Builders of 450 to 500 class model helicopters and small robots need a mini digital coreless servo. It must turn a tail-rotor lever or a small joint to a commanded angle, quickly and without slack, and hold it there. It lives in vibration, dust and rain splash, on the receiver's own supply. If the signal goes wrong, it must not wind the linkage round. It drops into existing trays, and takes existing horns and receiver plugs.

The maker is a small precision moulding and gear-cutting shop. Its finest gear hob is module 0.3, and it cannot grind bores under 3 mm.

| Need | Target or limit |
|---|---|
| Volume | 20,000 a year |
| Stall torque at 6 V | 0.67 N m |
| Working torque | 0.17 N m (enough for 1.1 kg on a 15 mm horn) |
| Speed at 6 V, unloaded | 500°/s |
| Travel | 90° each way, with a hard limit beyond |
| Free play at the output | 0.5° at most |
| Supply | 4.8 to 6.0 V, 11 W at most |
| Command | 900 to 2100 µs pulse |
| Mass with lead | 33 g at most |
| Tray opening | 36.5 x 15.5 mm; the servo goes in from above, lead end first |
| Output axis | on the opening's long centre line, 6 mm from its middle toward the lead |
| Tray fixing | four grommets for 4.1 mm holes on 42.4 x 7.4 mm, slipped in from the ends |
| Room | 54 mm long above the tray; 21 mm below and 15.5 mm above the mounting face |
| Horn | 25-tooth spline, 5.9 mm, with M3 screw |
| Plug | JR type, three-way, 2.54 mm |
| Surroundings | -20 to 60 °C, dust, rain splash |

**Design reasoning**

The tray fixes the plan: a body of 36 x 15 mm leaves 0.25 mm all round in the opening. Everything else has to fit inside that width.

At stall, a 15 mm horn pulls with 0.67 / 0.015 = 45 N. That force, the tooth force behind it and a hard stop at full torque are my load cases. Holding the working torque sets the steady heat.

**Getting 206:1 into 15 mm of width**

I take a 12 x 12 mm coreless motor that runs at 17,200 rpm at 6 V and stalls at 5.8 mN m and 1.8 A. The speed target sets the ratio: 17,200 rpm against 83 rpm is 206:1. The torque then follows if the train keeps 56%: 5.8 mN m x 206 x 0.56 = 0.67 N m. Over four meshes that is about 86% each, which greased spur gears should reach but must prove.

The motor could lie down or stand. It is as long as it is wide, so lying down saves no height and costs a right-angle stage. It stands at the end away from the output, pinion up, with the gears above it.

Three stages would mean fewer parts. With the finest hob at module 0.3, the first two give 34/7 x 35/9 = 18.9, which leaves 10.9:1 for the last. Between walls of about 1 mm the output wheel can have some 42 teeth, 12.9 mm across, so its pinion would need four teeth. I use four stages instead: 7:34, 9:35, 9:35 and 15:42. The small pinions are shifted outward by 0.5 to 0.6 module, enough to avoid undercut, and the wheels inward by the same amount.

The train folds back and forth between two pins. Gears 1 and 3 share the centre pin, 8.55 mm from the output. Gear 2 runs 6.6 mm further on, almost above the motor shaft. Moving its pin sideways past the motor pinion would take 2.1 mm, and a 10.8 mm wheel in a 13.1 mm room can move only 1.15 mm. So its pin stands on a hood moulded over the motor pinion.

Wheel 3 passes close to the output shaft. I neck the shaft to 4.6 mm there, which leaves 0.85 mm.

Titanium would save weight, but the output teeth carry 0.67 / 0.0063 = 106 N on a 3 mm face. That is about 460 MPa at the root and 1,550 MPa on the flank, far too much for soft grade 2 titanium. The output gear, wheels 2 and 3 and the three compound pinions are case-hardened 16MnCr5. Wheel 1 turns fastest and carries little, so it is titanium for low inertia. The motor pinion is brass.

All are turned and hobbed. Each compound pinion ends in stub teeth pressed into a matching broached hole in its wheel, so torque passes by shape and not by friction.

At stall the output mesh pushes with 106 / cos 20° = 113 N near the middle of the centre pin's 9.8 mm span. That bends it with 113 x 9.8 / 4 / 0.325 = 850 MPa, and wheel 3 adds to it, so it is a bought hardened needle roller, 1.49 mm across. The idler pin is hardened too.

**A shaft that takes the horn's pull**

The output gear runs in two ball bearings 9 mm apart. With the horn's 45 N at the shaft's end and 113 N along the line of tooth contact, the worst sums with that horn are about 115 N on the upper 6 x 10 x 2.5 bearing, rated 218 N static, and 105 N on the lower 4 x 8 x 2, rated 140 N.

The usual lower seat would be a 4 mm stub on the shaft. The potentiometer has to be driven from the same place through a 3.6 mm coupler, and that would leave a 0.2 mm wall. I turn the arrangement inside out: a skirt under the output wheel holds the outer ring, and the inner ring sits on a hollow post of the deck. The potentiometer's shaft rises through the post, so it reads the output itself and gear slack does not falsify the reading. Its 220° range covers the travel.

A steel pin in the output wheel meets two stops moulded in the cover at 95° each way. At stall it pushes with 0.67 / 0.0045 = 149 N.

**Heat out, rain out**

The winding is 6 / 1.8 = 3.3 Ω. At a quarter of stall it draws about 0.45 A and makes 0.7 W, steadily. The motor sits in the middle section of the case with 0.05 mm of air round it and 1.45 mm of wall at its sides. In plastic, that wall would make the path from can to the case's outer face about 3.5 times as resistive as in aluminium, and would hardly spread the heat along the case. So the sleeve is 6061-T6, milled from bar, with 1.6 mm pocket corners that a 3 mm cutter can turn in, and anodised.

The gear cover, gear deck and bottom cover are moulded in PA6-GF30, which 20,000 sets a year justify. Moulding asks for draft and walls near 1 mm. The cover carries both the ears and the upper bearing, so most of the horn's pull reaches the tray through one piece.

Each of the three case joints has a 0.4 mm silicone ring in a 0.3 mm deep groove. The shaft has a 0.6 mm O-ring squeezed by 12%. The case screws have a sealing coat under their heads, and a rubber strain relief is squeezed into the lead's notch.

**Board, lead and order of work**

One 0.8 mm board lies beside the motor, under the potentiometer, whose pins solder straight into it. It compares the pulse with the potentiometer and drives an H-bridge laid out for 2 A. There is no room for connectors, so the motor wires and the three-wire lead are soldered as well. No wire crosses a moving joint.

The deck is the base for assembly. Pins, motor and potentiometer go on first. Gear 1, gear 2, the output gear and gear 3 then drop on singly from above. Gear 3 must come last, because its wheel overlaps the output wheel. It passes the shaft's collar only at a flat, with 0.1 mm to spare. The upper bearing, O-ring and cover follow.

I then turn the unit over, solder the board, slide the sleeve on, solder the lead and motor wires, and close the bottom with four M1.6 x 22 screws that clamp the whole stack. Those screws form their threads in plastic, so the case will stand only a few openings, and changing the board means unsoldering it.

**Where it stands against the brief**

- **Stall torque, 0.67 N m:** to be tested. It holds only if the train keeps 56%, or more with a faster winding.
- **Working torque, 0.17 N m:** the bearings and steel teeth carry four times that. Heating, and wear of the brass pinion and titanium wheel, are to be tested.
- **Speed:** missed. 17,200 / 206 gives 500°/s with nothing in hand, so the train's drag will bring it below the target. The motor needs a winding faster by what that drag costs; within 11 W, 5% more speed takes 5% off the stall torque, and the train must then keep 59%. The drag has to be measured before the winding can be chosen.
- **Travel:** 90° each way is met, but the hard limit beyond is missed. The stops at 95° are too weak to rely on: the upper bearing's way in cuts off their inner side, so at stall 149 N bears on about 1 x 1.7 mm of plastic, or 88 MPa, and also thrusts the pin toward the shaft. Moist PA6-GF30 breaks at about 110 MPa, and sooner when warm, so each stop needs a steel insert that spreads the push into the cover. Its seat, the stop pin and the gear train have to be worked out, and then tested, for a blow at full speed, which steel cushions less than plastic, and the insert slows the moulding.
- **Free play:** not shown yet, at 0.49° against 0.5° by the sum with true gear centres. With 0.03 mm of play on the gear pins and 0.03 mm of backlash in the output mesh, the train alone would have about 0.9°. Gear 3 would give 0.41° of it: 0.03 x (1 + 2.25 / 5.25) / cos 20° / 6.3. The teeth would add 0.39° and gears 1 and 2 the rest, and the ball bearings add about 0.1° in any case. I can't grind these small bores after hardening, so they are lapped, once the wheels are pressed on, to leave 0.01 mm on their pins. The output mesh keeps 0.01 mm of backlash after hardening and plating. That makes 0.14 + 0.04 + 0.21 + 0.1 = 0.49° for gear 3, gears 1 and 2, teeth and bearings. Against the risk of binding, output gears are sorted to suit each case. The sum leaves only 0.01° in hand, on a guess for the bearings, and gear centres 0.02 mm too wide would use that up: between gears 2 and 3, where sorting the output gears doesn't help, they add 0.06°. So wheel 3 has to be sorted too, or the pins' seats held closer. The first lot must then be measured for play, also warm and moist, tried for binding in the cold, and watched for hunting at rest.
- **Supply:** 11 W is missed in the cold. At 20 °C a stall takes 6 V x 1.81 A = 10.9 W with the board's 10 mA, but at -20 °C the winding has 16% less resistance and would draw 2.1 A, or 12.9 W, which also overloads the 2 A bridge. The board needs a current limit at 1.8 A. Without it, a sudden reversal at speed could briefly draw up to twice the stall current, so the firmware ramps the drive through each reversal to limit it. That and running at 4.8 V are to be tested.
- **Command:** to be tested with the firmware.
- **Mass:** to be tested. The design figure is 26 g, but a tally with steel gears comes nearer 30 g, which leaves little in hand for wires and solder.
- **Opening and axis:** the body fits and the axis is in place. The rubber strain relief stands out 2.5 mm, so the servo has to be tipped in lead end first, with little room to swing. To be tested in a tray.
- **Grommets:** met, with 4.1 mm holes on 42.4 x 7.4 mm, slotted to the ears' tips.
- **Room:** met, at 48.8 mm long of 54, 18.7 mm below the mounting face of 21, and 13.8 mm above of 15.5.
- **Horn and plug:** met, with 25 teeth on 5.9 mm and an M3 thread, and a bought three-way JR plug at 2.54 mm.
- **Temperature, dust and splash:** to be tested. The squeeze of such thin seals depends on flat mouldings.
- **Vibration:** to be tested, for loosening screws and cracked solder joints. Only the motor screws have a locking patch; the others grip in plastic.
- **Volume:** moulding, turning and hobbing suit it. Whether lapping 60,000 small bores a year and sorting the gears can keep pace is to be tried; not costed.

Two more risks remain. The gear centres depend on moulded seats good to ±0.02 mm, so the first shots must be measured and the core pins corrected. And the idler pin is held in the deck by only 0.01 mm of interference over about 1.8 mm of plastic, so its grip needs a pull test.

**Stops, speed and current still to mend**

The model that follows has neither the steel stops, nor the faster winding, nor the current limit yet. All three hold up its release, the steel stops first, since they keep a wrong signal from winding the linkage round.

design.py (build123d, millimetres) builds the pieces and their assembly, and ends with product, the parts list, where each made piece names the folder of its shop programs. Part 1 of 2:

FILE: design.py
"""Mini digital coreless servo: four spur stages in a case of three mouldings and an aluminium sleeve."""

import functools
from math import acos, cos, pi, radians, sin, tan

from build123d import *


# ---- Case. Its pieces share one origin, the middle of the underside; *_Z are heights above it.
LENGTH, WIDTH, CORNER = 36, 15, 1
SLEEVE_Z, DECK_Z, SEAM_Z = 1.8, 12.8, 15.4
WALL, DRAFT, SHOW_DRAFT = 1, 0.6, 1
PLAY, ROOT_FILLET = 0.05, 0.25
LIP, LIP_HEIGHT, LEAD_IN = 0.9, 0.9, 0.3  # locating lips of the case joints
SCREW_X, SCREW_Y = 15.8, 5.3
CORNERS = [(sx * SCREW_X, sy * SCREW_Y) for sx in (-1, 1) for sy in (-1, 1)]
SCREW_D, SCREW_PITCH, SCREW_CLEAR, SCREW_PILOT = 1.6, 0.35, 1.8, 1.35
CASE_HEAD, SMALL_HEAD, HEAD_SEAT_Z = (2.8, 0.55), (2.4, 0.5), 0.65  # JCIS 10-70 No. 0 pan heads, types 2 and 1: diameter, height
CASE_SCREW, MOTOR_SCREW, DECK_SCREW = 22, 3, 4  # lengths
CORD, GROOVE_WIDTH, GROOVE_DEPTH, SEAL_INSET = 0.4, 0.5, 0.3, 0.75  # case seals, squeezed by 25% behind a land of 0.5

# ---- Gear train: pinion teeth, wheel teeth, shift and backlash of each mesh before hardening and plating (the last one's: after them), from the motor on
MESH_1, MESH_2, MESH_3, MESH_4 = (7, 34, 0.6, 0.04), (9, 35, 0.5, 0.03), (9, 35, 0.5, 0.02), (15, 42, 0.5, 0.01)
MODULE = 0.3
PRESSURE_ANGLE, PINION_TIP = 20, 1.4  # pinions are shifted out, and topped so many modules above the pitch circle; wheels are shifted in
STUB_GRIP, PIN_GRIP, BEARING_GRIP = 0.01, 0.01, 0.005  # interference of the wheels, the gear pins and the lower bearing (N6)
GEAR_PLAY = 0.01  # of each compound gear on its pin, lapped once the wheel is pressed on
JOURNAL_PLAY, BOND_GAP = 0.005, 0.02  # the upper bearing on its journal (g5), the motor pinion
GEAR_LEAD_IN = 0.15  # chamfers of the small pieces
END_PLAY, OUTPUT_END_PLAY = 0.2, 0.15  # at their worst, 0.15 stays between the tooth ends of gears that don't mesh


def centre_distance(mesh):
    return MODULE * (mesh[0] + mesh[1]) / 2


def pinion(mesh):
    return mesh[0], mesh[2], PINION_TIP - mesh[2], mesh[3] / 2


def wheel(mesh):
    return mesh[1], -mesh[2], 1, mesh[3] / 2


def tip_d(teeth):
    count, shift, addendum, _ = teeth
    return MODULE * (count + 2 * shift + 2 * addendum)


def root_d(teeth):
    count, shift, *_ = teeth
    return MODULE * (count + 2 * shift - 2.5)


OUTPUT_X = 6
CENTRE_X = OUTPUT_X - centre_distance(MESH_4)
IDLER_X = CENTRE_X - centre_distance(MESH_3)
MOTOR_X = CENTRE_X - centre_distance(MESH_1)
# Both pins stand fast in the deck, and each gear drops on singly and runs on its whole bore
CENTRE_PIN, IDLER_PIN = (1.49, 13.8), (1.18, 10)  # diameter and length
CENTRE_BORE, IDLER_BORE = CENTRE_PIN[0] + GEAR_PLAY, IDLER_PIN[0] + GEAR_PLAY
LOWER_BUSH_Z, IDLER_BOSS_Z = 14.85, 18.6  # the thrust faces under gears 1 and 2
BUSH_D, BUSH_GRIP, BUSH_FLANGE_D, BUSH_FLANGE = 3, 0.03, 3.6, 0.3  # knurled
DECK_BUSH, COVER_BUSH = (CENTRE_PIN[0] - PIN_GRIP, 1.5), (CENTRE_PIN[0], 2.5)  # bore and length: a press fit below, a push fit above
CENTRE_PIN_Z, IDLER_PIN_Z = LOWER_BUSH_Z - DECK_BUSH[1], 16.6
# Compound gears. z: the pinion's lower end; seat: where the wheel's hole begins on the pinion, how long it is, and the stub teeth's diameter;
# hub and recess: diameter, and depth of the hollow under the hole
GEAR_1 = dict(z=LOWER_BUSH_Z + PLAY, pinion=pinion(MESH_2), length=3.9, bore=CENTRE_BORE,
              wheel=wheel(MESH_1), face=0.9, hub=None, recess=(0, 0), seat=(0, 0.9, 2.9))
GEAR_2 = dict(z=IDLER_BOSS_Z + PLAY, pinion=pinion(MESH_3), length=5.9, bore=IDLER_BORE,
              wheel=wheel(MESH_2), face=1, hub=4.8, recess=(3.5, 1.7), seat=(0.1, 1.6, 2.9))
GEAR_3 = dict(z=GEAR_1["z"] + GEAR_1["length"] + PLAY, pinion=pinion(MESH_4), length=5.7, bore=CENTRE_BORE,
              wheel=wheel(MESH_3), face=2, hub=None, recess=(0, 0), seat=(3.6, 2, 4.7))
UPPER_BUSH_Z = LOWER_BUSH_Z + GEAR_1["length"] + GEAR_3["length"] + END_PLAY
PIN_BOSS_Z = IDLER_BOSS_Z + GEAR_2["length"] + END_PLAY
PIN_FLOAT = 0.1  # room over the pins' ends
MOTOR_PINION_Z, MOTOR_PINION_LENGTH = 14.1, 1.8

# ---- Output gear; heights above the lower edge of its skirt
OUTPUT_Z, OUTPUT_LENGTH, WHEEL_AT, WHEEL_TOP = 16.3, 16.2, 2.7, 5.7
UPPER_BEARING, LOWER_BEARING = (6, 10, 2.5), (4, 8, 2)  # MR106 and MR84: bore, outside, width; at stall 115 of 218 N and 105 of 140 N
SKIRT_D, RING_RELIEF_D, RING_RELIEF = 9.6, 6.8, 0.15  # the skirt holds the lower bearing by its outer ring, 9 from the upper one
NECK_D, COLLAR_D, COLLAR_FLATS, COLLAR_AT, JOURNAL_AT = 4.6, 6.8, 6.1, 8.4, 8.7  # wheel 3 and the stop pin pass the collar's flats
UPPER_BEARING_Z = OUTPUT_Z + JOURNAL_AT
BEARING_SEAT_Z = UPPER_BEARING_Z + UPPER_BEARING[2] + OUTPUT_END_PLAY
O_RING, GLAND_D, GLAND_AT, GLAND = (5, 0.6), 5.15, 11.5, 0.7  # in a groove of the shaft: squeezed by 12%, filling 77%
SPLINE_TEETH, SPLINE_D, SPLINE_ROOT_D, SPLINE_LAND, SPLINE_AT, SPLINE_CHAMFER = 25, 5.9, 5.3, 0.1, 12.95, 0.4  # 25T servo horn spline
UNDERCUT_D, UNDERCUT = 5, 0.5  # the shaping tool's run-out under the spline
HORN_THREAD, HORN_PITCH, HORN_DEPTH, HORN_DRILL_DEPTH, HORN_SINK = 3, 0.5, 5.5, 9.7, 3.4  # M3 horn screw
RECESS_D, RECESS_TOP, KEY_TOP = 5.6, 4, 5  # room and key pocket of the potentiometer's coupler
COUPLER_D, COUPLER_LOBE, COUPLER_LENGTH = 3.6, 0.8, 2.75  # the lobe lets it in one way only
KEY_GRIP, FLAT_GRIP = 0.08, 0.05  # its interference in the key pocket and on the potentiometer's flat
STOP_RADIUS, STOP_ANGLE, STOP_SHANK, STOP_HEAD, STOP_HOLE, KNURL_GRIP = 4.5, 95, (1.5, 2.3), (2.8, 2.1), 2.45, 0.03

# ---- Gear cover
EAR_Z, EAR, EAR_SPAN, EAR_BLEND = 18.7, 2.1, 48.8, 0.4
EAR_HOLE, EAR_PITCH, EAR_SLOT = 4.1, (42.4, 7.4), 2.4  # for the grommets of a mini servo tray
SHOULDER = [(-18, 24), (-10, 26.5), (-9.4, 27.4), (9.3, 27.4), (18, 24.2)]  # top of the side walls: x, z
ROOF = [(-16.7, 23.9), (-14.25, 27.95), (-12.3, 27.95), (-11.8, 28.3), (-3.3, 28.3), (-2.9, 28.05), (13.5, 28.05), (15.6, 24.2)]
ROOF_WIDTH, ROOF_DRAFT, EDGE, CREASE = 13.3, 2, 0.25, 0.35
BOSS_D, BOSS_RIM_Z, BOSS_Z, BOSS_FLAT_D, SHAFT_HOLE = 12.2, 28.45, 29, 7, 6.2
LABEL_X, LABEL, LABEL_CORNER, LABEL_Z = -7.55, (7.6, 11.8, 0.15), 1, 28.15
CEILING = [(-18, 22.95), (-9, 25.8), (-8.6, 26.4), (9.1, 26.4), (18, 23.1)]  # under the shoulder
ATTIC = [(-15.9, 23.2), (-13.6, 27), (12.9, 27), (15, 23.2)]  # under the roof
WHEEL_RELIEF_D, CORNER_POST, PILOT_Z, PILOT_END_Z = 13.35, 3.5, 18.9, 23.6
SEAT_WALL, SEAT_Z, STOP_Z = 0.9, 24.8, 22.4
STOP_BLOCK, STOP_RIB = (2.8, 5.2, 4, WIDTH / 2), (1.6, 3.2, 4.4, 5.3)  # x from and to, y from and to
RACE_RELIEF_D, RACE_RELIEF = 8.6, 0.1
BUSH_BOSS_D, BOSS_WEB, PIN_BOSS_D = 4.8, 2.8, 3

# ---- Gear deck
FLOOR_UNDER_Z, FLOOR_Z = 13.3, 14.3
HOOD_D, HOOD_Z, HOOD_ROOM_D, HOOD_ROOM_Z = 5.4, 16.8, 3.45, 16.1
HOOD_FRONT_X = CENTRE_X - tip_d(GEAR_1["wheel"]) / 2 - GEAR_LEAD_IN  # wheel 1 drops past it
POST_D, POST_BORE, RIB, RIB_Z = 5, 2.4, 0.9, 15.9
POCKET_Z, SCREW_BOSS_D, POT_CAP_Z = 11.9, 3.2, 15.3
PILLAR_D, PILLARS, PEG = 1.8, [(-0.6, 4.6), (11.8, -4.9)], (0.9, 0.7)
BOARD_SCREWS, BOARD_PILOT = [(-0.6, -4.6), (11.2, 4.5)], 6

# ---- Sleeve and bottom cover
SLEEVE_FILLET, SLEEVE_BOSS_R, SEAT_RING, END_POCKET_WIDTH = 1.6, 1.7, 0.9, 7.4
BASE_FLOOR, BASE_EDGE, RELIEF_R, BASE_DRAFT = 0.9, 0.5, 1.5, 2
BASE_LIP_X, END_LIP = (-1.4, 12.4), 4

# ---- Motor, potentiometer and board
MOTOR_D, MOTOR_CAN, MOTOR_CAP, MOTOR_TAIL = 12, 10.2, (11, 1), (4, 0.8)
MOTOR_PILOT, MOTOR_SHAFT, MOTOR_FLAT, MOTOR_SCREW_Y, MOTOR_THREAD_DEPTH = (4, 0.5), 1, 0.9, 4.15, 2.6
MOTOR_SEAT_D, MOTOR_SHAFT_PLAY = MOTOR_D + 2 * PLAY, 0.02
TAG, TAG_X, TAG_Y = (1.2, 0.3, 1), 3.2, 3.1
POT_D, POT_HEIGHT, POT_SHAFT, POT_FLAT, POT_FLAT_LENGTH, POT_TOP_Z = 9.5, 3.5, 2, 1.5, 2, 20.3
POT_EAR_X, POT_EAR, POT_TERMINAL = 6.7, (3, 0.7), 5
POT_PIN, POT_PIN_X, POT_PIN_PITCH = (0.45, 6.5), 4.4, 1.8  # its pins reach through the board
BOARD_Z, BOARD, BOARD_X, BOARD_WIDTH, BOARD_TONGUE, BOARD_CORNER, BOARD_GAP = 4.1, 0.8, (-2.4, 13.4, 15.7), 12.2, 6.4, 0.6, 0.3
MOTOR_HOLES = [(1.2, TAG_Y), (1.2, -TAG_Y)]
POT_HOLES = [(OUTPUT_X + POT_PIN_X, k * POT_PIN_PITCH) for k in (1, 0, -1)]
LEAD_HOLES = [(14.85, k * 1.25) for k in (1, 0, -1)]
WIRE_HOLE, PIN_HOLE, PEG_HOLE = 0.6, 0.7, 1.1
CONTROLLER_X, PAD = 6.6, (6, 9, 3)  # the controller, 1 high, presses 27% into the foam pad

# ---- Lead
WIRE, WIRE_WEB, LEAD_Z = 1.1, 0.4, 3.5  # a ribbon of three wires, joined by webs
RELIEF_BASE, RELIEF_TIP = (1, 6.4, 3.4), (2.5, 5, 2.6)  # how far from the case, width, height
NOTCH_WIDTH, NOTCH_Z = 4.6, 4.7
RELIEF_FLANGE, RELIEF_TOE = (1.1, 7, 5.9), (0.6, 4.6, 0.7)  # thickness, width, and top or depth: they hook behind all four sides of the notch
FLANGE_CORNER = 0.5
RELIEF_SQUEEZE = 0.3  # the neck is so much larger than its notch, which closes it on the wires
PLUG, PLUG_PITCH, PLUG_KEY, PLUG_AT = (14, 7.9, 2.7), 2.54, 0.7, (7, 20)  # JR servo plug
CONTACT = (11, 1.6, 1.6)

UP = (Align.CENTER, Align.CENTER, Align.MIN)
DOWN = (Align.CENTER, Align.CENTER, Align.MAX)


def level(z):
    return Plane.XY.offset(z)


def taper_pin(x, y, z0, z1, d, draft=DRAFT, mode=Mode.ADD):
    """A drafted boss or hole: d across at z0, narrowing toward z1."""
    height = abs(z1 - z0)
    radii = (d / 2, d / 2 - height * tan(radians(draft)))
    with Locations((x, y, min(z0, z1))):
        Cone(*(radii if z1 > z0 else radii[::-1]), height, align=UP, mode=mode)


def taper_block(x, y, z0, z1, length, width, corner=0, draft=DRAFT, mode=Mode.ADD):
    """A drafted wall, rib or pocket: length by width at z0, narrowing toward z1."""
    with BuildSketch(Plane((x, y, z0), x_dir=(1, 0, 0), z_dir=(0, 0, z1 - z0))) as plan:
        RectangleRounded(length, width, corner) if corner else Rectangle(length, width)
    extrude(plan.sketch, amount=abs(z1 - z0), taper=draft, mode=mode)


def side_profile(top_line, bottom_z, blend=0):
    """The side view under a line of (x, z) points, whose creases may be blended."""
    with BuildSketch(Plane.XZ) as side:
        Polygon((top_line[0][0], bottom_z), (top_line[-1][0], bottom_z), *top_line[::-1], align=None)
        if blend:
            fillet(side.vertices().filter_by_position(Axis.X, top_line[1][0] - PLAY, top_line[-2][0] + PLAY), blend)
    return side.sketch


def half_section(*points):
    """The half section of a round piece, from (radius, z) points."""
    with BuildSketch(Plane.XZ) as section:
        Polygon(*points, align=None)
    return section.sketch


def gasket_course(grow=0):
    """The middle line of the case seals, or a line so far outside it."""
    with BuildSketch() as course:
        RectangleRounded(LENGTH + 2 * (grow - SEAL_INSET), WIDTH + 2 * (grow - SEAL_INSET), SEAL_INSET + grow)
    return course.sketch


def seal_groove(z, way):
    """Cuts the groove of a case seal into the face at z, going up (1) or down (-1)."""
    with BuildSketch(level(z)) as band:
        add(gasket_course(GROOVE_WIDTH / 2))
        add(gasket_course(-GROOVE_WIDTH / 2), mode=Mode.SUBTRACT)
    extrude(band.sketch, amount=GROOVE_DEPTH, dir=(0, 0, way), mode=Mode.SUBTRACT)


def locating_lip(x, y, root_z, face_z, way, length, width):
    """A lip that stands LIP_HEIGHT beyond a joint face, with a lead-in on its outer edge."""
    with BuildPart() as lip:
        taper_block(x, y, root_z, face_z + way * LIP_HEIGHT, length, width)
        tip = lip.faces().sort_by(Axis.Z)[-1 if way > 0 else 0]
        outward = (1, 0, 0) if width > length else (0, 1, 0)
        chamfer(tip.edges().sort_by(Axis((0, 0, 0), outward))[-1 if (x if width > length else y) > 0 else 0], LEAD_IN)
    return lip.part


@functools.cache
def tooth_outline(teeth, grip=0):
    """Involute spur teeth (number, shift, addendum, thinning), one of them centred on +x."""
    count, shift, _, thinning = teeth
    alpha, pitch_r = radians(PRESSURE_ANGLE), MODULE * count / 2
    base_r, tip_r, root_r = pitch_r * cos(alpha), tip_d(teeth) / 2, root_d(teeth) / 2
    thickness = MODULE * (pi / 2 + 2 * shift * tan(alpha)) - thinning - grip

    def half_angle(r):
        roll = acos(min(base_r / r, 1))
        return thickness / (2 * pitch_r) + tan(alpha) - alpha - tan(roll) + roll

    start_r = base_r if base_r > root_r + 0.1 * MODULE else root_r
    with BuildSketch() as outline:
        with BuildLine():
            for k in range(count):
                def at(r, side):
                    angle = 2 * pi * k / count + side * half_angle(r)
                    return r * cos(angle), r * sin(angle)

                for side in (-1, 1):
                    ThreePointArc(*(at(r, side) for r in (start_r, (start_r + tip_r) / 2, tip_r)))
                    if start_r > root_r:
                        Line(at(root_r, side), at(start_r, side))
                ThreePointArc(at(tip_r, -1), at(tip_r, 0), at(tip_r, 1))
                gap = 2 * pi / count / half_angle(root_r)
                ThreePointArc(at(root_r, 1), at(root_r, gap / 2), at(root_r, gap - 1))
        make_face()
    return outline.sketch


# ---------------------------------------------------------------- case


def cover_ears():
    """The ears, with rounded upper edges and a blend into the end walls."""
    top = EAR_Z + EAR
    with BuildPart() as blend:
        taper_block(0, 0, EAR_Z, top, EAR_SPAN, 2 * WIDTH)
        taper_block(0, 0, EAR_Z, top + WALL, LENGTH, WIDTH, CORNER, SHOW_DRAFT)
        fillet(blend.faces().filter_by(Plane.XY).sort_by(Axis.Z)[1].inner_wires()[0].edges(), EAR_BLEND)
        taper_block(0, 0, EAR_Z + WALL, BOSS_Z, LENGTH + 2 * WALL, WIDTH - 3 * EDGE, draft=SHOW_DRAFT, mode=Mode.INTERSECT)
    with BuildPart() as ears:
        taper_block(0, 0, EAR_Z, top, EAR_SPAN, WIDTH, CORNER, SHOW_DRAFT)
        # Grommet holes, open to the ears' tips
        with BuildSketch(level(EAR_Z)) as keyholes:
            with GridLocations(*EAR_PITCH, 2, 2):
                Circle(EAR_HOLE / 2)
            with GridLocations(EAR_SPAN, EAR_PITCH[1], 2, 2):
                Rectangle(EAR_SPAN - EAR_PITCH[0], EAR_SLOT)
        extrude(amount=EAR, mode=Mode.SUBTRACT)
        fillet(ears.edges().group_by(Axis.Z)[-1], EDGE)
        add(blend.part)
    return ears.part


def cover_skin():
    """The outside of the gear cover as one solid."""
    with BuildPart() as walls:
        taper_block(0, 0, EAR_Z, BOSS_Z, LENGTH, WIDTH, CORNER, SHOW_DRAFT)
        extrude(side_profile(SHOULDER, SEAM_Z), amount=WIDTH, both=True, mode=Mode.INTERSECT)
        tops = [f for f in walls.faces() if f.normal_at().Z > 0.3]
        rim = [e for f in tops for e in f.edges() if sum(e in g.edges() for g in tops) == 1]
        fillet(rim, EDGE)
    with BuildPart() as roof:
        taper_block(0, 0, ROOF[0][1] - WALL, BOSS_Z, LENGTH, ROOF_WIDTH, draft=ROOF_DRAFT)
        extrude(side_profile(ROOF, EAR_Z, CREASE), amount=WIDTH, both=True, mode=Mode.INTERSECT)
        fillet([e for e in roof.edges() if e.center().Z > ROOF[-1][1] + WALL and abs(e.center().Y) > 1], EDGE)
    with BuildPart() as boss:
        revolve(half_section((0, ATTIC[1][1]), (BOSS_D / 2, ATTIC[1][1]), (BOSS_D / 2 - 0.1, BOSS_RIM_Z), (BOSS_FLAT_D / 2, BOSS_Z), (0, BOSS_Z)), Axis.Z)
        fillet(boss.edges().filter_by(GeomType.CIRCLE).filter_by_position(Axis.Z, BOSS_RIM_Z - 0.01, BOSS_RIM_Z + 0.01), EDGE)
    with BuildPart() as skin:
        add(walls.part)
        add(roof.part)
        add(boss.part.moved(Pos(OUTPUT_X, 0)))
        taper_block(0, 0, EAR_Z, SEAM_Z, LENGTH, WIDTH, CORNER)
        add(cover_ears())
        taper_block(LABEL_X, 0, LABEL_Z, BOSS_Z, LABEL[0] + 0.2, LABEL[1] + 0.2, LABEL_CORNER + 0.1, 0, Mode.SUBTRACT)
    return skin.part


def cover_room():
    """The room for the gears inside the cover, with its posts, bosses and stops left standing."""
    inside_length, inside_width = LENGTH - 2 * (WALL - PLAY), WIDTH - 2 * (WALL - PLAY)
    with BuildPart() as attic:
        taper_block(0, 0, PILOT_Z, BOSS_Z, LENGTH, ROOF_WIDTH - 2 * WALL)
        extrude(side_profile(ATTIC, SEAM_Z), amount=WIDTH, both=True, mode=Mode.INTERSECT)
        fillet(attic.edges().filter_by_position(Axis.Z, ATTIC[0][1] + WALL, BOSS_Z), ROOT_FILLET)
    with BuildPart() as stop:
        for x0, x1, y0, y1 in (STOP_BLOCK, STOP_RIB):
            taper_block((x0 + x1) / 2, (y0 + y1) / 2, STOP_Z, BOSS_Z, x1 - x0, y1 - y0, draft=-DRAFT)
        pin_x, pin_y = OUTPUT_X + STOP_RADIUS * cos(radians(STOP_ANGLE)), STOP_RADIUS * sin(radians(STOP_ANGLE))
        taper_pin(pin_x, pin_y, STOP_Z, BOSS_Z, STOP_HEAD[0] + 0.02, mode=Mode.SUBTRACT)
    with BuildPart() as room:
        taper_block(0, 0, SEAM_Z, BOSS_Z, inside_length, inside_width)
        taper_pin(OUTPUT_X, 0, SEAM_Z, STOP_Z, WHEEL_RELIEF_D)
        extrude(side_profile(CEILING, SEAM_Z), amount=WIDTH, both=True, mode=Mode.INTERSECT)
        add(attic.part)
        for x, y in CORNERS:
            taper_block(x * (1 + 1 / SCREW_X), y * (1 + 1 / SCREW_Y), SEAM_Z, BOSS_Z, CORNER_POST + 2, CORNER_POST + 2, CORNER_POST / 2, -DRAFT, Mode.SUBTRACT)
        taper_pin(OUTPUT_X, 0, SEAT_Z, BOSS_Z, UPPER_BEARING[1] + 2 * SEAT_WALL, -DRAFT, Mode.SUBTRACT)
        taper_pin(CENTRE_X, 0, UPPER_BUSH_Z + BUSH_FLANGE, BOSS_Z, BUSH_BOSS_D, -DRAFT, Mode.SUBTRACT)
        taper_block(CENTRE_X + BUSH_BOSS_D / 2, 0, UPPER_BUSH_Z + BUSH_FLANGE, BOSS_Z, 2 * WALL, BOSS_WEB, draft=-DRAFT, mode=Mode.SUBTRACT)
        taper_pin(IDLER_X, 0, PIN_BOSS_Z, BOSS_Z, PIN_BOSS_D, -DRAFT, Mode.SUBTRACT)
        add(stop.part, mode=Mode.SUBTRACT)
        add(stop.part.mirror(Plane.XZ), mode=Mode.SUBTRACT)
    return room.part


def make_gear_cover():
    seat_r, hole_r, hole_z = UPPER_BEARING[1] / 2, SHAFT_HOLE / 2, BEARING_SEAT_Z + RACE_RELIEF
    with BuildPart() as cover:
        add(cover_skin())
        add(cover_room(), mode=Mode.SUBTRACT)
        # Bearing seat, and the shaft hole with its lead-in for the O-ring
        bore = half_section((0, STOP_Z - 0.1), (seat_r + 0.08, STOP_Z - 0.1), (seat_r + PLAY, SEAT_Z + 0.05), (seat_r, SEAT_Z + 0.35), (seat_r, BEARING_SEAT_Z),
                            (RACE_RELIEF_D / 2, BEARING_SEAT_Z), (RACE_RELIEF_D / 2, hole_z), (hole_r + GEAR_LEAD_IN, hole_z), (hole_r, hole_z + 0.2),
                            (hole_r, BOSS_Z), (0, BOSS_Z))
        revolve(bore.moved(Pos(OUTPUT_X, 0)), Axis((OUTPUT_X, 0, 0), (0, 0, 1)), mode=Mode.SUBTRACT)
        # Seats of the bush and the idler pin
        with Locations((CENTRE_X, 0, UPPER_BUSH_Z)):
            Cylinder(BUSH_D / 2, COVER_BUSH[1] + PIN_FLOAT, align=UP, mode=Mode.SUBTRACT)
        with Locations((IDLER_X, 0, PIN_BOSS_Z)):
            Cylinder(IDLER_PIN[0] / 2, IDLER_PIN_Z + IDLER_PIN[1] + PIN_FLOAT - PIN_BOSS_Z, align=UP, mode=Mode.SUBTRACT)
        taper_pin(IDLER_X, 0, PIN_BOSS_Z, PIN_BOSS_Z + LEAD_IN, IDLER_PIN[0] + 2 * LEAD_IN, 45, Mode.SUBTRACT)
        # Clearance and pilot holes of the case screws
        for x, y in CORNERS:
            taper_pin(x, y, SEAM_Z, PILOT_Z, SCREW_CLEAR + 0.05, mode=Mode.SUBTRACT)
            taper_pin(x, y, PILOT_Z, PILOT_END_Z, SCREW_PILOT, mode=Mode.SUBTRACT)
    return cover.part


def open_hood_front():
    """Cuts the hood away on the side where wheel 1 reaches the motor pinion."""
    taper_block(HOOD_FRONT_X + HOOD_D / 2 - PLAY, 0, IDLER_BOSS_Z, FLOOR_Z, HOOD_D, 2 * HOOD_D, mode=Mode.SUBTRACT)


def post_rib(reach):
    """A gusset along +x, from the bearing post down to the deck's rim."""
    with BuildPart() as rib:
        taper_block(0, 0, FLOOR_Z, OUTPUT_Z, LENGTH, RIB)
        extrude(side_profile([(0, RIB_Z), (POST_D / 2 - 0.3, RIB_Z), (reach, SEAM_Z)], FLOOR_Z), amount=RIB, both=True, mode=Mode.INTERSECT)
    return rib.part


def make_gear_deck():
    """Only its rim shows."""
    lip_y, lip_x = WIDTH / 2 - WALL - LIP / 2, LENGTH / 2 - WALL - LIP / 2
    tray_length, tray_width = LENGTH - 2 * (WALL + LIP), WIDTH - 2 * (WALL + LIP)
    pot_screw_x, pot_ear_z = OUTPUT_X + POT_EAR_X, FLOOR_UNDER_Z - POT_HEIGHT + POT_EAR[1]
    with BuildPart() as tray:
        taper_block(0, 0, SEAM_Z, FLOOR_Z, tray_length, tray_width)
        taper_block(0, 0, DECK_Z, FLOOR_UNDER_Z, tray_length, tray_width)
        taper_pin(MOTOR_X, 0, DECK_Z, FLOOR_UNDER_Z, MOTOR_D + 0.2)
        with Locations(*[(x, y, DECK_Z) for x, y in CORNERS]):
            Cylinder(SLEEVE_BOSS_R, SEAM_Z - DECK_Z, align=UP, mode=Mode.SUBTRACT)
        fillet(tray.edges().filter_by_position(Axis.Z, FLOOR_UNDER_Z - 0.01, FLOOR_Z + 0.01), ROOT_FILLET)
    with BuildPart() as hood:
        taper_pin(MOTOR_X, 0, FLOOR_Z, HOOD_Z, HOOD_D)
        taper_pin(IDLER_X, 0, HOOD_Z, IDLER_BOSS_Z, PIN_BOSS_D)
        open_hood_front()
    with BuildPart() as spigot:
        with Locations((OUTPUT_X, 0, OUTPUT_Z)):
            Cylinder(LOWER_BEARING[0] / 2, LOWER_BEARING[2] - PLAY, align=UP)
        chamfer(spigot.edges().group_by(Axis.Z)[-1], 0.2)
    with BuildPart() as pocket:
        taper_pin(OUTPUT_X, 0, FLOOR_UNDER_Z, POCKET_Z, POT_D + 2 * SEAT_WALL)
        taper_block(OUTPUT_X, 0, FLOOR_UNDER_Z, POCKET_Z, END_LIP, tray_width + 0.2)
        taper_pin(pot_screw_x, 0, FLOOR_UNDER_Z, pot_ear_z, SCREW_BOSS_D)
        taper_pin(OUTPUT_X, 0, pot_ear_z, FLOOR_UNDER_Z, POT_D + 2 * PLAY, mode=Mode.SUBTRACT)
    with BuildPart() as deck:
        taper_block(0, 0, DECK_Z, SEAM_Z, LENGTH, WIDTH, CORNER)
        add(tray.part, mode=Mode.SUBTRACT)
        seal_groove(SEAM_Z, -1)
        seal_groove(DECK_Z, 1)
        # Lips into the cover above and the sleeve below
        for side in (-1, 1):
            add(locating_lip(0, side * lip_y, SEAM_Z, SEAM_Z, 1, 2 * SCREW_X - CORNER_POST - 1.8, LIP))
            add(locating_lip(side * lip_x, 0, SEAM_Z, SEAM_Z, 1, LIP, 2 * SCREW_Y - CORNER_POST - 1.8))
            add(locating_lip(OUTPUT_X, side * (lip_y - PLAY / 2), DECK_Z, DECK_Z, -1, END_LIP, LIP - PLAY))
            add(locating_lip(side * (lip_x - PLAY / 2), 0, DECK_Z, DECK_Z, -1, LIP - PLAY, END_LIP))
        # Hood over the motor pinion; the idler pin's boss on it reaches up into wheel 2
        add(hood.part)
        taper_pin(MOTOR_X, 0, FLOOR_UNDER_Z, HOOD_ROOM_Z, HOOD_ROOM_D, mode=Mode.SUBTRACT)
        # The motor's pilot is a push fit, and sets the first mesh
        with Locations((MOTOR_X, 0, FLOOR_UNDER_Z)):
            Cylinder(MOTOR_PILOT[0] / 2, MOTOR_PILOT[1] + 2 * PLAY, align=UP, mode=Mode.SUBTRACT)
        with Locations((IDLER_X, 0, IDLER_PIN_Z)):
            Cylinder((IDLER_PIN[0] - PIN_GRIP) / 2, IDLER_BOSS_Z - IDLER_PIN_Z, align=UP, mode=Mode.SUBTRACT)
        taper_pin(IDLER_X, 0, IDLER_BOSS_Z, IDLER_BOSS_Z - LEAD_IN, IDLER_PIN[0] + 2 * GEAR_LEAD_IN, 45, Mode.SUBTRACT)
        # Seat of the lower bush
        taper_pin(CENTRE_X, 0, FLOOR_Z, LOWER_BUSH_Z - BUSH_FLANGE, BUSH_BOSS_D)
        with Locations((CENTRE_X, 0, FLOOR_UNDER_Z)):
            Cylinder(BUSH_D / 2, DECK_BUSH[1], align=UP, mode=Mode.SUBTRACT)
        # Post of the lower bearing, ribbed against the tooth force
        taper_pin(OUTPUT_X, 0, FLOOR_Z, OUTPUT_Z, POST_D)
        for angle, reach in ((90, tray_width / 2), (-90, tray_width / 2), (0, tray_length / 2 - OUTPUT_X)):
            add(post_rib(reach + 0.1).moved(Pos(OUTPUT_X, 0) * Rot(0, 0, angle)))
        add(spigot.part)
        taper_pin(OUTPUT_X, 0, FLOOR_UNDER_Z, OUTPUT_Z + LOWER_BEARING[2], POST_BORE, mode=Mode.SUBTRACT)
        # Pocket and screw boss of the potentiometer
        add(pocket.part)
        taper_pin(pot_screw_x, 0, FLOOR_Z, POT_CAP_Z, SCREW_BOSS_D)
        taper_pin(pot_screw_x, 0, pot_ear_z, POT_CAP_Z - BASE_FLOOR, SCREW_PILOT, mode=Mode.SUBTRACT)
        # Pillars that the board lies against: two take its screws, and one has a peg
        board_top = BOARD_Z + BOARD
        for x, y in BOARD_SCREWS:
            taper_pin(x, y, FLOOR_UNDER_Z, board_top, SCREW_BOSS_D)
            taper_pin(x, y, board_top, board_top + BOARD_PILOT, SCREW_PILOT, mode=Mode.SUBTRACT)
            taper_pin(x, y, board_top, board_top + LEAD_IN, SCREW_CLEAR, 45, Mode.SUBTRACT)
        for x, y in PILLARS:
            taper_pin(x, y, FLOOR_UNDER_Z, board_top, PILLAR_D)
        taper_pin(*PILLARS[0], board_top, board_top - PEG[1], PEG[0], 5)
        with Locations(*[(x, y, DECK_Z) for x, y in CORNERS + [(MOTOR_X, -MOTOR_SCREW_Y), (MOTOR_X, MOTOR_SCREW_Y)]]):
            Cylinder(SCREW_CLEAR / 2, SEAM_Z - DECK_Z, align=UP, mode=Mode.SUBTRACT)
    return deck.part


@functools.cache
def sleeve_pockets():
    """The board's bay, and the pocket behind the motor."""
    with BuildSketch() as bay:
        with Locations((MOTOR_X + MOTOR_D / 4, 0)):
            Rectangle(LENGTH / 2 - WALL - MOTOR_X - MOTOR_D / 4, WIDTH - 2 * WALL, align=(Align.MIN, Align.CENTER))
        with Locations((MOTOR_X, 0)):
            Circle(MOTOR_D / 2 + SEAT_RING, mode=Mode.SUBTRACT)
        with Locations(*CORNERS):
            Circle(SLEEVE_BOSS_R, mode=Mode.SUBTRACT)
    rounded = Face(bay.faces().sort_by(SortBy.AREA)[-1].outer_wire().offset_2d(-SLEEVE_FILLET).offset_2d(SLEEVE_FILLET))
    with BuildSketch() as end:
        with Locations((WALL - LENGTH / 2, 0)):
            RectangleRounded(MOTOR_D / 2, END_POCKET_WIDTH, SLEEVE_FILLET, align=(Align.MIN, Align.CENTER))
    return rounded, end.face()


def make_sleeve():
    with BuildPart() as sleeve:
        with BuildSketch(level(SLEEVE_Z)):
            RectangleRounded(LENGTH, WIDTH, CORNER)
            add(sleeve_pockets(), mode=Mode.SUBTRACT)
            with Locations((MOTOR_X, 0)):
                Circle(MOTOR_SEAT_D / 2, mode=Mode.SUBTRACT)
            with Locations(*CORNERS):
                Circle(SCREW_CLEAR / 2, mode=Mode.SUBTRACT)
        extrude(amount=DECK_Z - SLEEVE_Z)
        # Lead-in of the motor seat
        taper_pin(MOTOR_X, 0, DECK_Z, DECK_Z - 2 * LEAD_IN, MOTOR_SEAT_D + 2 * LEAD_IN, 45, Mode.SUBTRACT)
        # Notch for the strain relief, and the flat seat of its flange
        with Locations((LENGTH / 2, 0, SLEEVE_Z)):
            Box(4 * WALL, NOTCH_WIDTH, NOTCH_Z - SLEEVE_Z, align=UP, mode=Mode.SUBTRACT)
        with BuildSketch(level(SLEEVE_Z)):
            with Locations((LENGTH / 2 - WALL, 0)):
                RectangleRounded(2 * RELIEF_FLANGE[0], RELIEF_FLANGE[1], FLANGE_CORNER, align=(Align.MAX, Align.CENTER))
        extrude(amount=RELIEF_FLANGE[2] - SLEEVE_Z, mode=Mode.SUBTRACT)
    return sleeve.part


def make_bottom_cover():
    lip_y, lip_x = WIDTH / 2 - WALL - PLAY - LIP / 2, LENGTH / 2 - WALL - PLAY - LIP / 2
    with BuildPart() as hollow:
        # At the lead's end it reaches on, for the strain relief's toe
        x0, x1 = LIP / 2 - lip_x, LENGTH / 2 - WALL - RELIEF_FLANGE[0] + RELIEF_TOE[0] + PLAY
        taper_block((x0 + x1) / 2, 0, SLEEVE_Z, BASE_FLOOR, x1 - x0, 2 * lip_y - LIP, draft=BASE_DRAFT)
        for x, y in CORNERS:
            taper_pin(x, y, BASE_FLOOR, SLEEVE_Z, 2 * (RELIEF_R + BASE_FLOOR), BASE_DRAFT, Mode.SUBTRACT)
        fillet(hollow.edges().group_by(Axis.Z)[0], ROOT_FILLET)
    with BuildPart() as base:
        taper_block(0, 0, SLEEVE_Z, 0, LENGTH, WIDTH, CORNER, BASE_DRAFT)
        fillet(base.edges().group_by(Axis.Z)[0], BASE_EDGE)
        # The corners are relieved for the screw heads
        for x, y in CORNERS:
            taper_block(x * (1 + 1 / SCREW_X), y * (1 + 1 / SCREW_Y), HEAD_SEAT_Z, -0.1, 2 * RELIEF_R + 2, 2 * RELIEF_R + 2, RELIEF_R, -BASE_DRAFT, Mode.SUBTRACT)
        with Locations(*CORNERS):
            Cylinder(SCREW_CLEAR / 2, SLEEVE_Z, align=UP, mode=Mode.SUBTRACT)
        # Hollow, seal groove and lips
        add(hollow.part, mode=Mode.SUBTRACT)
        seal_groove(SLEEVE_Z, -1)
        for side in (-1, 1):
            add(locating_lip(sum(BASE_LIP_X) / 2, side * lip_y, SLEEVE_Z, SLEEVE_Z, 1, BASE_LIP_X[1] - BASE_LIP_X[0], LIP))
        add(locating_lip(-lip_x, 0, SLEEVE_Z, SLEEVE_Z, 1, LIP, END_LIP))
    return base.part


def make_label():
    with BuildPart() as label:
        with BuildSketch():
            RectangleRounded(*LABEL[:2], LABEL_CORNER)
        extrude(amount=LABEL[2])
    return label.part


def lead_section():
    """The outline of the ribbon lead, which the strain relief fits all round."""
    with BuildSketch(Plane.YZ) as ribbon:
        with GridLocations(WIRE, 0, 3, 1):
            Circle(WIRE / 2)
        Rectangle(2 * WIRE, WIRE_WEB)
    return ribbon.sketch


def make_strain_relief():
    """Its origin lies on the lead's middle, in the sleeve's outer face."""
    with BuildPart() as relief:
        with BuildSketch(Plane.YZ):
            RectangleRounded(*RELIEF_BASE[1:], 0.4)
        extrude(amount=RELIEF_BASE[0])
        with BuildSketch(Plane.YZ.offset(RELIEF_BASE[0])):
            RectangleRounded(RELIEF_BASE[1] - 0.3, RELIEF_BASE[2] - 0.2, 0.4)
        with BuildSketch(Plane.YZ.offset(RELIEF_TIP[0])):
            RectangleRounded(*RELIEF_TIP[1:], 0.4)
        loft()
        # Neck in the sleeve's notch, the flange behind the wall, and the toe behind the bottom cover's rim
        with Locations((0, 0, SLEEVE_Z - LEAD_Z)):
            Box(WALL, NOTCH_WIDTH + RELIEF_SQUEEZE, NOTCH_Z - SLEEVE_Z + RELIEF_SQUEEZE, align=(Align.MAX, Align.CENTER, Align.MIN))
        with BuildSketch(level(SLEEVE_Z - LEAD_Z)):
            with Locations((-WALL, 0)):
                RectangleRounded(*RELIEF_FLANGE[:2], FLANGE_CORNER, align=(Align.MAX, Align.CENTER))
        extrude(amount=RELIEF_FLANGE[2] - SLEEVE_Z)
        with Locations((-WALL - RELIEF_FLANGE[0], 0, SLEEVE_Z - LEAD_Z)):
            Box(*RELIEF_TOE, align=(Align.MIN, Align.CENTER, Align.MAX))
        extrude(lead_section(), amount=RELIEF_TIP[0], both=True, mode=Mode.SUBTRACT)
    return relief.part


def make_insulating_pad():
    with BuildPart() as pad:
        with BuildSketch():
            RectangleRounded(*PAD[:2], CORNER)
        extrude(amount=PAD[2])
    return pad.part


# ---------------------------------------------------------------- gear train


def stub_span(gear):
    """From where to where the pinion is turned down to stub teeth: from the wheel's shoulder to the nearer end."""
    start, length, _ = gear["seat"]
    return (0, start + length) if start < gear["length"] / 2 else (start, gear["length"])


def stub_socket(gear):
    """The wheel's hole: the pinion's stub teeth, less the interference."""
    with BuildSketch() as socket:
        add(tooth_outline(gear["pinion"], STUB_GRIP))
        Circle((gear["seat"][2] - STUB_GRIP) / 2, mode=Mode.INTERSECT)
    return socket.sketch


def compound_pinion(gear):
    start, end = stub_span(gear)
    with BuildPart() as part:
        extrude(tooth_outline(gear["pinion"]), amount=gear["length"])
        with BuildSketch(level(start)):
            Circle(tip_d(gear["pinion"]))
            Circle(gear["seat"][2] / 2, mode=Mode.SUBTRACT)
        extrude(amount=end - start, mode=Mode.SUBTRACT)
        Cylinder(gear["bore"] / 2, gear["length"], align=UP, mode=Mode.SUBTRACT)
        # Lead-ins of the stub teeth and the bore
        face_z, inner_z = (end, end - GEAR_LEAD_IN) if start else (0, GEAR_LEAD_IN)
        stub_r = gear["seat"][2] / 2
        revolve(half_section((stub_r - GEAR_LEAD_IN, face_z), (stub_r + GEAR_LEAD_IN, face_z), (stub_r + GEAR_LEAD_IN, 2 * inner_z - face_z)), Axis.Z, mode=Mode.SUBTRACT)
        for z0, z1 in ((0, GEAR_LEAD_IN), (gear["length"], gear["length"] - GEAR_LEAD_IN)):
            taper_pin(0, 0, z0, z1, gear["bore"] + GEAR_LEAD_IN, 45, Mode.SUBTRACT)
    return part.part


def wheel_length(gear):
    return gear["recess"][1] + gear["seat"][1]


def wheel_z(gear):
    return gear["z"] + gear["seat"][0] - gear["recess"][1]


def compound_wheel(gear):
    with BuildPart() as part:
        extrude(tooth_outline(gear["wheel"]), amount=gear["face"])
        if gear["hub"]:
            Cylinder(gear["hub"] / 2, wheel_length(gear), align=UP)
            Cylinder(gear["recess"][0] / 2, gear["recess"][1], align=UP, mode=Mode.SUBTRACT)
        extrude(stub_socket(gear), amount=wheel_length(gear), mode=Mode.SUBTRACT)
    return part.part


def make_pinion_1():
    return compound_pinion(GEAR_1)


def make_pinion_2():
    return compound_pinion(GEAR_2)


def make_pinion_3():
    return compound_pinion(GEAR_3)


def make_wheel_1():
    return compound_wheel(GEAR_1)


def make_wheel_2():
    return compound_wheel(GEAR_2)


def make_wheel_3():
    return compound_wheel(GEAR_3)


def flatted(d, across):
    """The section of a shaft with one flat, which looks toward -x."""
    with BuildSketch() as section:
        Circle(d / 2)
        with Locations((d / 2 - across, 0)):
            Rectangle(d, 2 * d, align=(Align.MAX, Align.CENTER), mode=Mode.SUBTRACT)
    return section.sketch


def motor_pinion_hole():
    return flatted(MOTOR_SHAFT + BOND_GAP, MOTOR_FLAT + BOND_GAP)


def make_motor_pinion():
    with BuildPart() as part:
        extrude(tooth_outline(pinion(MESH_1)), amount=MOTOR_PINION_LENGTH)
        extrude(motor_pinion_hole(), amount=MOTOR_PINION_LENGTH, mode=Mode.SUBTRACT)
        taper_pin(0, 0, 0, LEAD_IN, MOTOR_SHAFT + GEAR_LEAD_IN, 45, Mode.SUBTRACT)
    return part.part


def spline_points():
    """The corners of the spline's serrations."""
    corners = []
    for k in range(SPLINE_TEETH):
        for d, middle in ((SPLINE_D, k), (SPLINE_ROOT_D, k + 0.5)):
            for side in (-1, 1):
                angle = 2 * pi * middle / SPLINE_TEETH + side * SPLINE_LAND / d
                corners.append((d / 2 * cos(angle), d / 2 * sin(angle)))
    return corners


def coupler_key(grip=0):
    """The outline by which the output gear drives the coupler."""
    with BuildSketch() as key:
        SlotCenterPoint((-COUPLER_LOBE / 2, 0), (0, 0), COUPLER_D + grip)
    return key.sketch


def make_output_gear():
    journal_r, spline_r, land_top = (UPPER_BEARING[0] - JOURNAL_PLAY) / 2, SPLINE_D / 2, SPLINE_AT - UNDERCUT
    with BuildPart() as spline:
        revolve(half_section((0, SPLINE_AT), (spline_r, SPLINE_AT), (spline_r, OUTPUT_LENGTH - SPLINE_CHAMFER),
                             (spline_r - SPLINE_CHAMFER, OUTPUT_LENGTH), (0, OUTPUT_LENGTH)), Axis.Z)
        with BuildSketch():
            Polygon(*spline_points(), align=None)
        extrude(amount=OUTPUT_LENGTH, mode=Mode.INTERSECT)
    with BuildPart() as shaft:
        # Neck, collar, journal, O-ring groove and run-out
        revolve(half_section((0, WHEEL_TOP), (NECK_D / 2, WHEEL_TOP), (NECK_D / 2, COLLAR_AT), (COLLAR_D / 2, COLLAR_AT), (COLLAR_D / 2, JOURNAL_AT),
                             (journal_r, JOURNAL_AT), (journal_r, GLAND_AT - GEAR_LEAD_IN), (spline_r, GLAND_AT), (GLAND_D / 2, GLAND_AT),
                             (GLAND_D / 2, GLAND_AT + GLAND), (spline_r, GLAND_AT + GLAND), (spline_r, land_top), (UNDERCUT_D / 2, land_top),
                             (UNDERCUT_D / 2, SPLINE_AT), (0, SPLINE_AT)), Axis.Z)
        Box(COLLAR_FLATS, 2 * COLLAR_D, OUTPUT_LENGTH, align=UP, mode=Mode.INTERSECT)
    with BuildPart() as gear:
        extrude(level(WHEEL_AT) * tooth_outline(wheel(MESH_4)), amount=WHEEL_TOP - WHEEL_AT)
        Cylinder(SKIRT_D / 2, WHEEL_AT, align=UP)
        add(shaft.part)
        add(spline.part)
        with Locations((0, 0, OUTPUT_LENGTH)):
            CounterSinkHole(HORN_THREAD / 2, HORN_SINK / 2, HORN_DEPTH, 90)
            Hole((HORN_THREAD - HORN_PITCH) / 2, HORN_DRILL_DEPTH)
        # Seat of the lower bearing, recess and key pocket for the coupler, and the stop pin's hole
        Cylinder((LOWER_BEARING[1] - BEARING_GRIP) / 2, LOWER_BEARING[2], align=UP, mode=Mode.SUBTRACT)
        taper_pin(0, 0, 0, 2 * LEAD_IN, LOWER_BEARING[1] + 2 * LEAD_IN, 45, Mode.SUBTRACT)
        Cylinder(RING_RELIEF_D / 2, LOWER_BEARING[2] + RING_RELIEF, align=UP, mode=Mode.SUBTRACT)
        Cylinder(RECESS_D / 2, RECESS_TOP, align=UP, mode=Mode.SUBTRACT)
        extrude(coupler_key(), amount=KEY_TOP, mode=Mode.SUBTRACT)
        with Locations((STOP_RADIUS, 0, WHEEL_TOP)):
            Cylinder(STOP_SHANK[0] / 2, STOP_HOLE, align=DOWN, mode=Mode.SUBTRACT)
    return gear.part


def make_potentiometer_coupler():
    """An acetal sleeve that springs onto the flat of the potentiometer's shaft; its origin lies in the end that is pressed into the output gear."""
    with BuildPart() as coupler:
        extrude(coupler_key(KEY_GRIP), amount=RECESS_TOP - KEY_TOP)
        chamfer(coupler.edges().group_by(Axis.Z)[-1], 0.2)
        taper_pin(0, 0, RECESS_TOP - KEY_TOP, -COUPLER_LENGTH, COUPLER_D)
        extrude(flatted(POT_SHAFT, POT_FLAT - FLAT_GRIP), amount=-COUPLER_LENGTH, mode=Mode.SUBTRACT)
        chamfer(coupler.faces().sort_by(Axis.Z)[0].inner_wires()[0].edges(), LEAD_IN)
    return coupler.part


def make_stop_pin():
    """Its origin lies under the head; the shank is knurled."""
    with BuildPart() as pin:
        Cylinder((STOP_SHANK[0] + KNURL_GRIP) / 2, STOP_SHANK[1], align=DOWN)
        Cylinder(STOP_HEAD[0] / 2, STOP_HEAD[1], align=UP)
        chamfer(pin.edges().group_by(Axis.Z)[0], 0.2)
    return pin.part


def flanged_bush(bore, length):
    """A brass bush with a knurled seat; its origin lies in the thrust face."""
    with BuildPart() as bush:
        Cylinder((BUSH_D + BUSH_GRIP) / 2, length, align=DOWN)
        chamfer(bush.edges().group_by(Axis.Z)[0], 0.2)
        Cylinder(BUSH_FLANGE_D / 2, BUSH_FLANGE, align=DOWN)
        CounterSinkHole(bore / 2, bore / 2 + GEAR_LEAD_IN, length, 90)
    return bush.part


def make_pin_bush():
    return flanged_bush(*DECK_BUSH)


def make_cover_bush():
    return flanged_bush(*COVER_BUSH)

# ---------------------------------------------------------------- bought parts


def make_gear_pin(d, length):
    with BuildPart() as pin:
        Cylinder(d / 2, length, align=UP)
        chamfer(pin.edges().filter_by(GeomType.CIRCLE), d / 10)
    return pin.part


def make_bearing_ring(bearing, outer):
    bore, outside, width = bearing
    race = 0.3 * (outside - bore) / 2
    r0, r1 = (outside / 2 - race, outside / 2) if outer else (bore / 2, bore / 2 + race)
    with BuildPart() as ring:
        revolve(half_section((r0, 0), (r1, 0), (r1, width), (r0, width)), Axis.Z)
        chamfer(ring.edges().filter_by(GeomType.CIRCLE).group_by(SortBy.RADIUS)[-1 if outer else 0], 0.1)
        if outer:  # balls and cage, as one band
            inner_r = bore / 2 + race + 0.02
            revolve(half_section((inner_r, 0.3), (r0, 0.3), (r0, width - 0.3), (inner_r, width - 0.3)), Axis.Z)
    return ring.part


def make_screw(length, head=SMALL_HEAD):
    with BuildPart() as screw:
        Cylinder(head[0] / 2, head[1], align=UP)
        fillet(screw.edges().group_by(Axis.Z)[-1], 0.25)
        Cylinder(SCREW_D / 2, length, align=DOWN)
        chamfer(screw.edges().group_by(Axis.Z)[0], 0.2)
        with BuildSketch(level(head[1])):
            Rectangle(1.6, 0.4)
            Rectangle(0.4, 1.6)
        extrude(amount=-0.4, mode=Mode.SUBTRACT)
    return screw.part


def make_o_ring():
    with BuildPart() as ring:
        Torus((GLAND_D + SHAFT_HOLE) / 4, O_RING[1] / 2)
    return ring.part


def make_case_seal():
    """A thin silicone ring, stretched round the lips, so that it holds itself in its groove."""
    with BuildPart() as seal:
        with BuildSketch(Plane.YZ):
            with Locations((WIDTH / 2 - SEAL_INSET, 0)):
                Circle(CORD / 2)
        sweep(path=gasket_course().wire())
    return seal.part


def make_motor_stator():
    """Can, brush cap and solder tags; the origin lies in the mounting face."""
    cap_z = -MOTOR_CAN - MOTOR_CAP[1]
    with BuildPart() as can:
        Cylinder(MOTOR_D / 2, MOTOR_CAN, align=DOWN)
        chamfer(can.edges().filter_by(GeomType.CIRCLE), LEAD_IN)
        Cylinder(MOTOR_PILOT[0] / 2, MOTOR_PILOT[1], align=UP)
        chamfer(can.edges().group_by(Axis.Z)[-1], GEAR_LEAD_IN)
        Cylinder(MOTOR_CAP[0] / 2, -cap_z, align=DOWN)
        with Locations((0, 0, cap_z)):
            Cylinder(MOTOR_TAIL[0] / 2, MOTOR_TAIL[1], align=DOWN)
            with Locations((TAG_X, TAG_Y), (TAG_X, -TAG_Y)):
                Box(*TAG, align=DOWN)
        with Locations((0, MOTOR_SCREW_Y), (0, -MOTOR_SCREW_Y)):
            Cylinder(SCREW_D / 2, MOTOR_THREAD_DEPTH, align=DOWN, mode=Mode.SUBTRACT)
        Cylinder((MOTOR_SHAFT + MOTOR_SHAFT_PLAY) / 2, 2 * MOTOR_CAN, mode=Mode.SUBTRACT)
    return can.part


def make_motor_rotor():
    """The shaft, whose flat ends in a shoulder for the pinion; the cup winding inside the can is left undrawn."""
    shoulder = MOTOR_PINION_Z - FLOOR_UNDER_Z
    with BuildPart() as shaft:
        with Locations((0, 0, shoulder)):
            Cylinder(MOTOR_SHAFT / 2, shoulder + MOTOR_CAN - 0.1, align=DOWN)
        extrude(level(shoulder) * flatted(MOTOR_SHAFT, MOTOR_FLAT), amount=MOTOR_PINION_LENGTH)
        chamfer(shaft.edges().group_by(Axis.Z)[-1], 0.05)
    return shaft.part


def make_potentiometer_body():
    """With a mounting ear, and three tinned pins on a terminal plate; the origin lies in the mounting face."""
    with BuildPart() as body:
        Cylinder(POT_D / 2, POT_HEIGHT, align=DOWN)
        chamfer(body.edges().group_by(Axis.Z)[-1], LEAD_IN)
        with BuildSketch(level(-POT_HEIGHT)):
            SlotCenterPoint((POT_EAR_X / 2, 0), (POT_EAR_X, 0), POT_EAR[0])
            Rectangle(POT_PIN_X + POT_EAR[1], POT_TERMINAL, align=(Align.MIN, Align.CENTER))
            with Locations((POT_EAR_X, 0)):
                Circle(SCREW_CLEAR / 2, mode=Mode.SUBTRACT)
        extrude(amount=POT_EAR[1])
        with Locations(*[(x - OUTPUT_X, y, -POT_HEIGHT) for x, y in POT_HOLES]):
            Cylinder(POT_PIN[0] / 2, POT_PIN[1], align=DOWN)
        chamfer(body.edges().group_by(Axis.Z)[0], GEAR_LEAD_IN)
        Cylinder(POT_SHAFT / 2 + 0.02, POT_HEIGHT - 1, align=DOWN, mode=Mode.SUBTRACT)
    return body.part


def make_potentiometer_shaft():
    """At mid-travel its one flat looks toward the centre pin."""
    shoulder = POT_TOP_Z - POT_FLAT_LENGTH - FLOOR_UNDER_Z
    with BuildPart() as shaft:
        with Locations((0, 0, shoulder)):
            Cylinder(POT_SHAFT / 2, shoulder + POT_HEIGHT - 1.05, align=DOWN)
        extrude(level(shoulder) * flatted(POT_SHAFT, POT_FLAT), amount=POT_FLAT_LENGTH)
        chamfer(shaft.edges().group_by(Axis.Z)[-1], 0.2)
    return shaft.part


@functools.cache
def board_outline():
    x0, x1, x2 = BOARD_X
    half = [(x0, BOARD_WIDTH / 2), (x1, BOARD_WIDTH / 2), (x1, BOARD_TONGUE / 2), (x2, BOARD_TONGUE / 2)]
    with BuildSketch() as outline:
        Polygon(*[(x, -y) for x, y in half], *half[::-1], align=None)
        with Locations(Pos(MOTOR_X, 0) * Rot(0, 0, 180)):
            Circle(MOTOR_D / 2 + SEAT_RING + BOARD_GAP, mode=Mode.SUBTRACT)
        fillet(outline.vertices(), BOARD_CORNER)
    return outline.sketch


def make_control_board():
    with BuildPart() as board:
        with BuildSketch():
            add(board_outline())
            for places, d in ((PILLARS[:1], PEG_HOLE), (BOARD_SCREWS, SCREW_CLEAR), (POT_HOLES, PIN_HOLE), (MOTOR_HOLES + LEAD_HOLES, WIRE_HOLE)):
                with Locations(*places):
                    Circle(d / 2, mode=Mode.SUBTRACT)
        extrude(amount=BOARD)
    return board.part


def make_plug_housing():
    """The wires enter at x = 0; the mating face looks along +x."""
    length, width, height = PLUG
    with BuildPart() as plug:
        Box(*PLUG, align=(Align.MIN, Align.CENTER, Align.MIN))
        chamfer(plug.edges().filter_by(Axis.X).group_by(Axis.Z)[0], PLUG_KEY)
        with GridLocations(0, PLUG_PITCH, 1, 3):
            with Locations((0, 0, height / 2)):
                Box(length - 1, *CONTACT[1:], align=(Align.MIN, Align.CENTER, Align.CENTER), mode=Mode.SUBTRACT)
                Box(length, 0.9, 0.9, align=(Align.MIN, Align.CENTER, Align.CENTER), mode=Mode.SUBTRACT)
            # Latch windows, and the slits beside each latch
            with Locations((length / 2 + 0.5, 0, height)):
                Box(2, CONTACT[1], height / 2, align=DOWN, mode=Mode.SUBTRACT)
                with Locations((-2.5, CONTACT[1] / 2 - 0.15), (-2.5, 0.15 - CONTACT[1] / 2)):
                    Box(3, 0.3, height / 2, align=DOWN, mode=Mode.SUBTRACT)
    return plug.part


def make_plug_contact():
    with BuildPart() as contact:
        Box(*CONTACT, align=(Align.MIN, Align.CENTER, Align.CENTER))
        with Locations((CONTACT[0], 0)):
            Box(CONTACT[0] / 2, 0.64, 0.64, align=(Align.MAX, Align.CENTER, Align.CENTER), mode=Mode.SUBTRACT)
    return contact.part


# ---------------------------------------------------------------- wiring

LEAD_COURSE = [  # the flat lead's middle: point, heading, and the way in which its wires lie side by side
    ((LENGTH / 2 - WALL - RELIEF_FLANGE[0], 0, LEAD_Z), (1, 0, 0), (0, 1, 0)),
    ((LENGTH / 2 + RELIEF_TIP[0], 0, LEAD_Z), (1, 0, 0), (0, 1, 0)),
    ((26, -0.3, 3.7), (1, -0.1, 0.1), (0, 1, 0.1)),
    ((37, -3.5, 7.5), (1, -0.1, 0.2), (0, 0.7, 0.7)),
    ((42.5, 0, 5.2), (0, 0.8, -0.6), (0, 0.6, 0.8)),
    ((37, 3.5, 1.8), (-1, -0.1, -0.1), (0, 0.6, 0.8)),
    ((27, 2.8, 1.6), (-1, 0, 0), (0, 0.5, 0.9)),
    ((20.5, 8.5, 1.8), (-0.5, 1, 0), (0, 0, 1)),
    ((13, 13, 1.8), (-1, 0, 0), (0, 0, 1)),
    ((-3, 13, 1.8), (-1, 0, 0), (0, 0, 1)),
    ((-12, 22, 1.8), (0, 1, 0), (0, 0, 1)),
    ((-3, 31, 1.8), (1, 0, 0), (0, 0, 1)),
    ((17, 32, 1.8), (1, 0, 0), (0, 0, 1)),
    ((23, 26, 1.8), (0, -1, 0), (0.6, 0, 0.8)),
    ((PLUG_AT[0] + 9, PLUG_AT[1], PLUG[2] / 2), (-1, 0, 0), (0, -1, 0)),
]


def lead_wire(place, finish):
    """One wire of the lead, from the board's hole, which its bared end is hooked through, to its contact in the plug; place is -1, 0 or 1."""
    way = [["case", (*LEAD_HOLES[1 - place], LEAD_Z), (1, 0, 0)]]
    way += [["case", tuple(Vector(point) + Vector(across).normalized() * place * WIRE), heading] for point, heading, across in LEAD_COURSE]
    way += [["case", (PLUG_AT[0] + x, PLUG_AT[1] - place * PLUG_PITCH, PLUG[2] / 2), (-1, 0, 0)] for x in (0.5, CONTACT[0] + 1 - PLUG[0])]
    return {"d": WIRE, "finish": finish, "through": way}


def motor_wire(hole, finish):
    """From a tag of the motor, under the sleeve's web, and up into the board."""
    x, y = hole
    z = (BASE_FLOOR + SLEEVE_Z) / 2
    return {"d": 0.7, "finish": finish, "through": [["case", (MOTOR_X + TAG_X + TAG[0] / 2, y, z), (1, 0, 0)],
                                                    ["case", (x - (BOARD_Z - z), y, z), (1, 0, 0)], ["case", (x, y, BOARD_Z), (0, 0, 1)]]}


def thread(length, pitch):
    return [{"male": True, "d": SCREW_D, "pitch": pitch, "from": [0, 0, 0], "to": [0, 0, -length]}]


def hinge(name, x, z):
    return {"name": name, "type": "hinge", "on": "case", "moves": name, "at": [x, 0, z], "axis": [0, 0, 1]}


def stage(follows, drive, mesh, pinion_copy, wheel_copy):
    return {"follows": follows, "drive": drive, "ratio": -mesh[1] / mesh[0], "between": [pinion_copy, wheel_copy]}


if __name__ == "__main__":
    flip, half_turn = Rot(180, 0, 0), Rot(0, 0, 180)
    case_screw, motor_screw, board_screw = make_screw(CASE_SCREW, CASE_HEAD), make_screw(MOTOR_SCREW), make_screw(DECK_SCREW)
    case_seal, contact = make_case_seal(), make_plug_contact()
    seal_sunk = GROOVE_DEPTH - CORD / 2
    plug_place = Pos(*PLUG_AT) * Rot(0, 0, 180)
    assembly = Compound(children=[
        Location() * make_gear_deck(),  # Gear deck-1
        Location() * make_gear_cover(),  # Gear cover-1
        Location() * make_sleeve(),  # Sleeve-1
        Location() * make_bottom_cover(),  # Bottom cover-1
        Pos(LABEL_X, 0, LABEL_Z) * make_label(),  # Label-1
        *[Pos(x, y, HEAD_SEAT_Z) * flip * case_screw for x, y in CORNERS],  # Case screw
        *[Pos(0, 0, z) * case_seal for z in (SEAM_Z - seal_sunk, DECK_Z + seal_sunk, SLEEVE_Z - seal_sunk)],  # Case seal
        Pos(MOTOR_X, 0, FLOOR_UNDER_Z) * make_motor_stator(),  # Motor stator-1
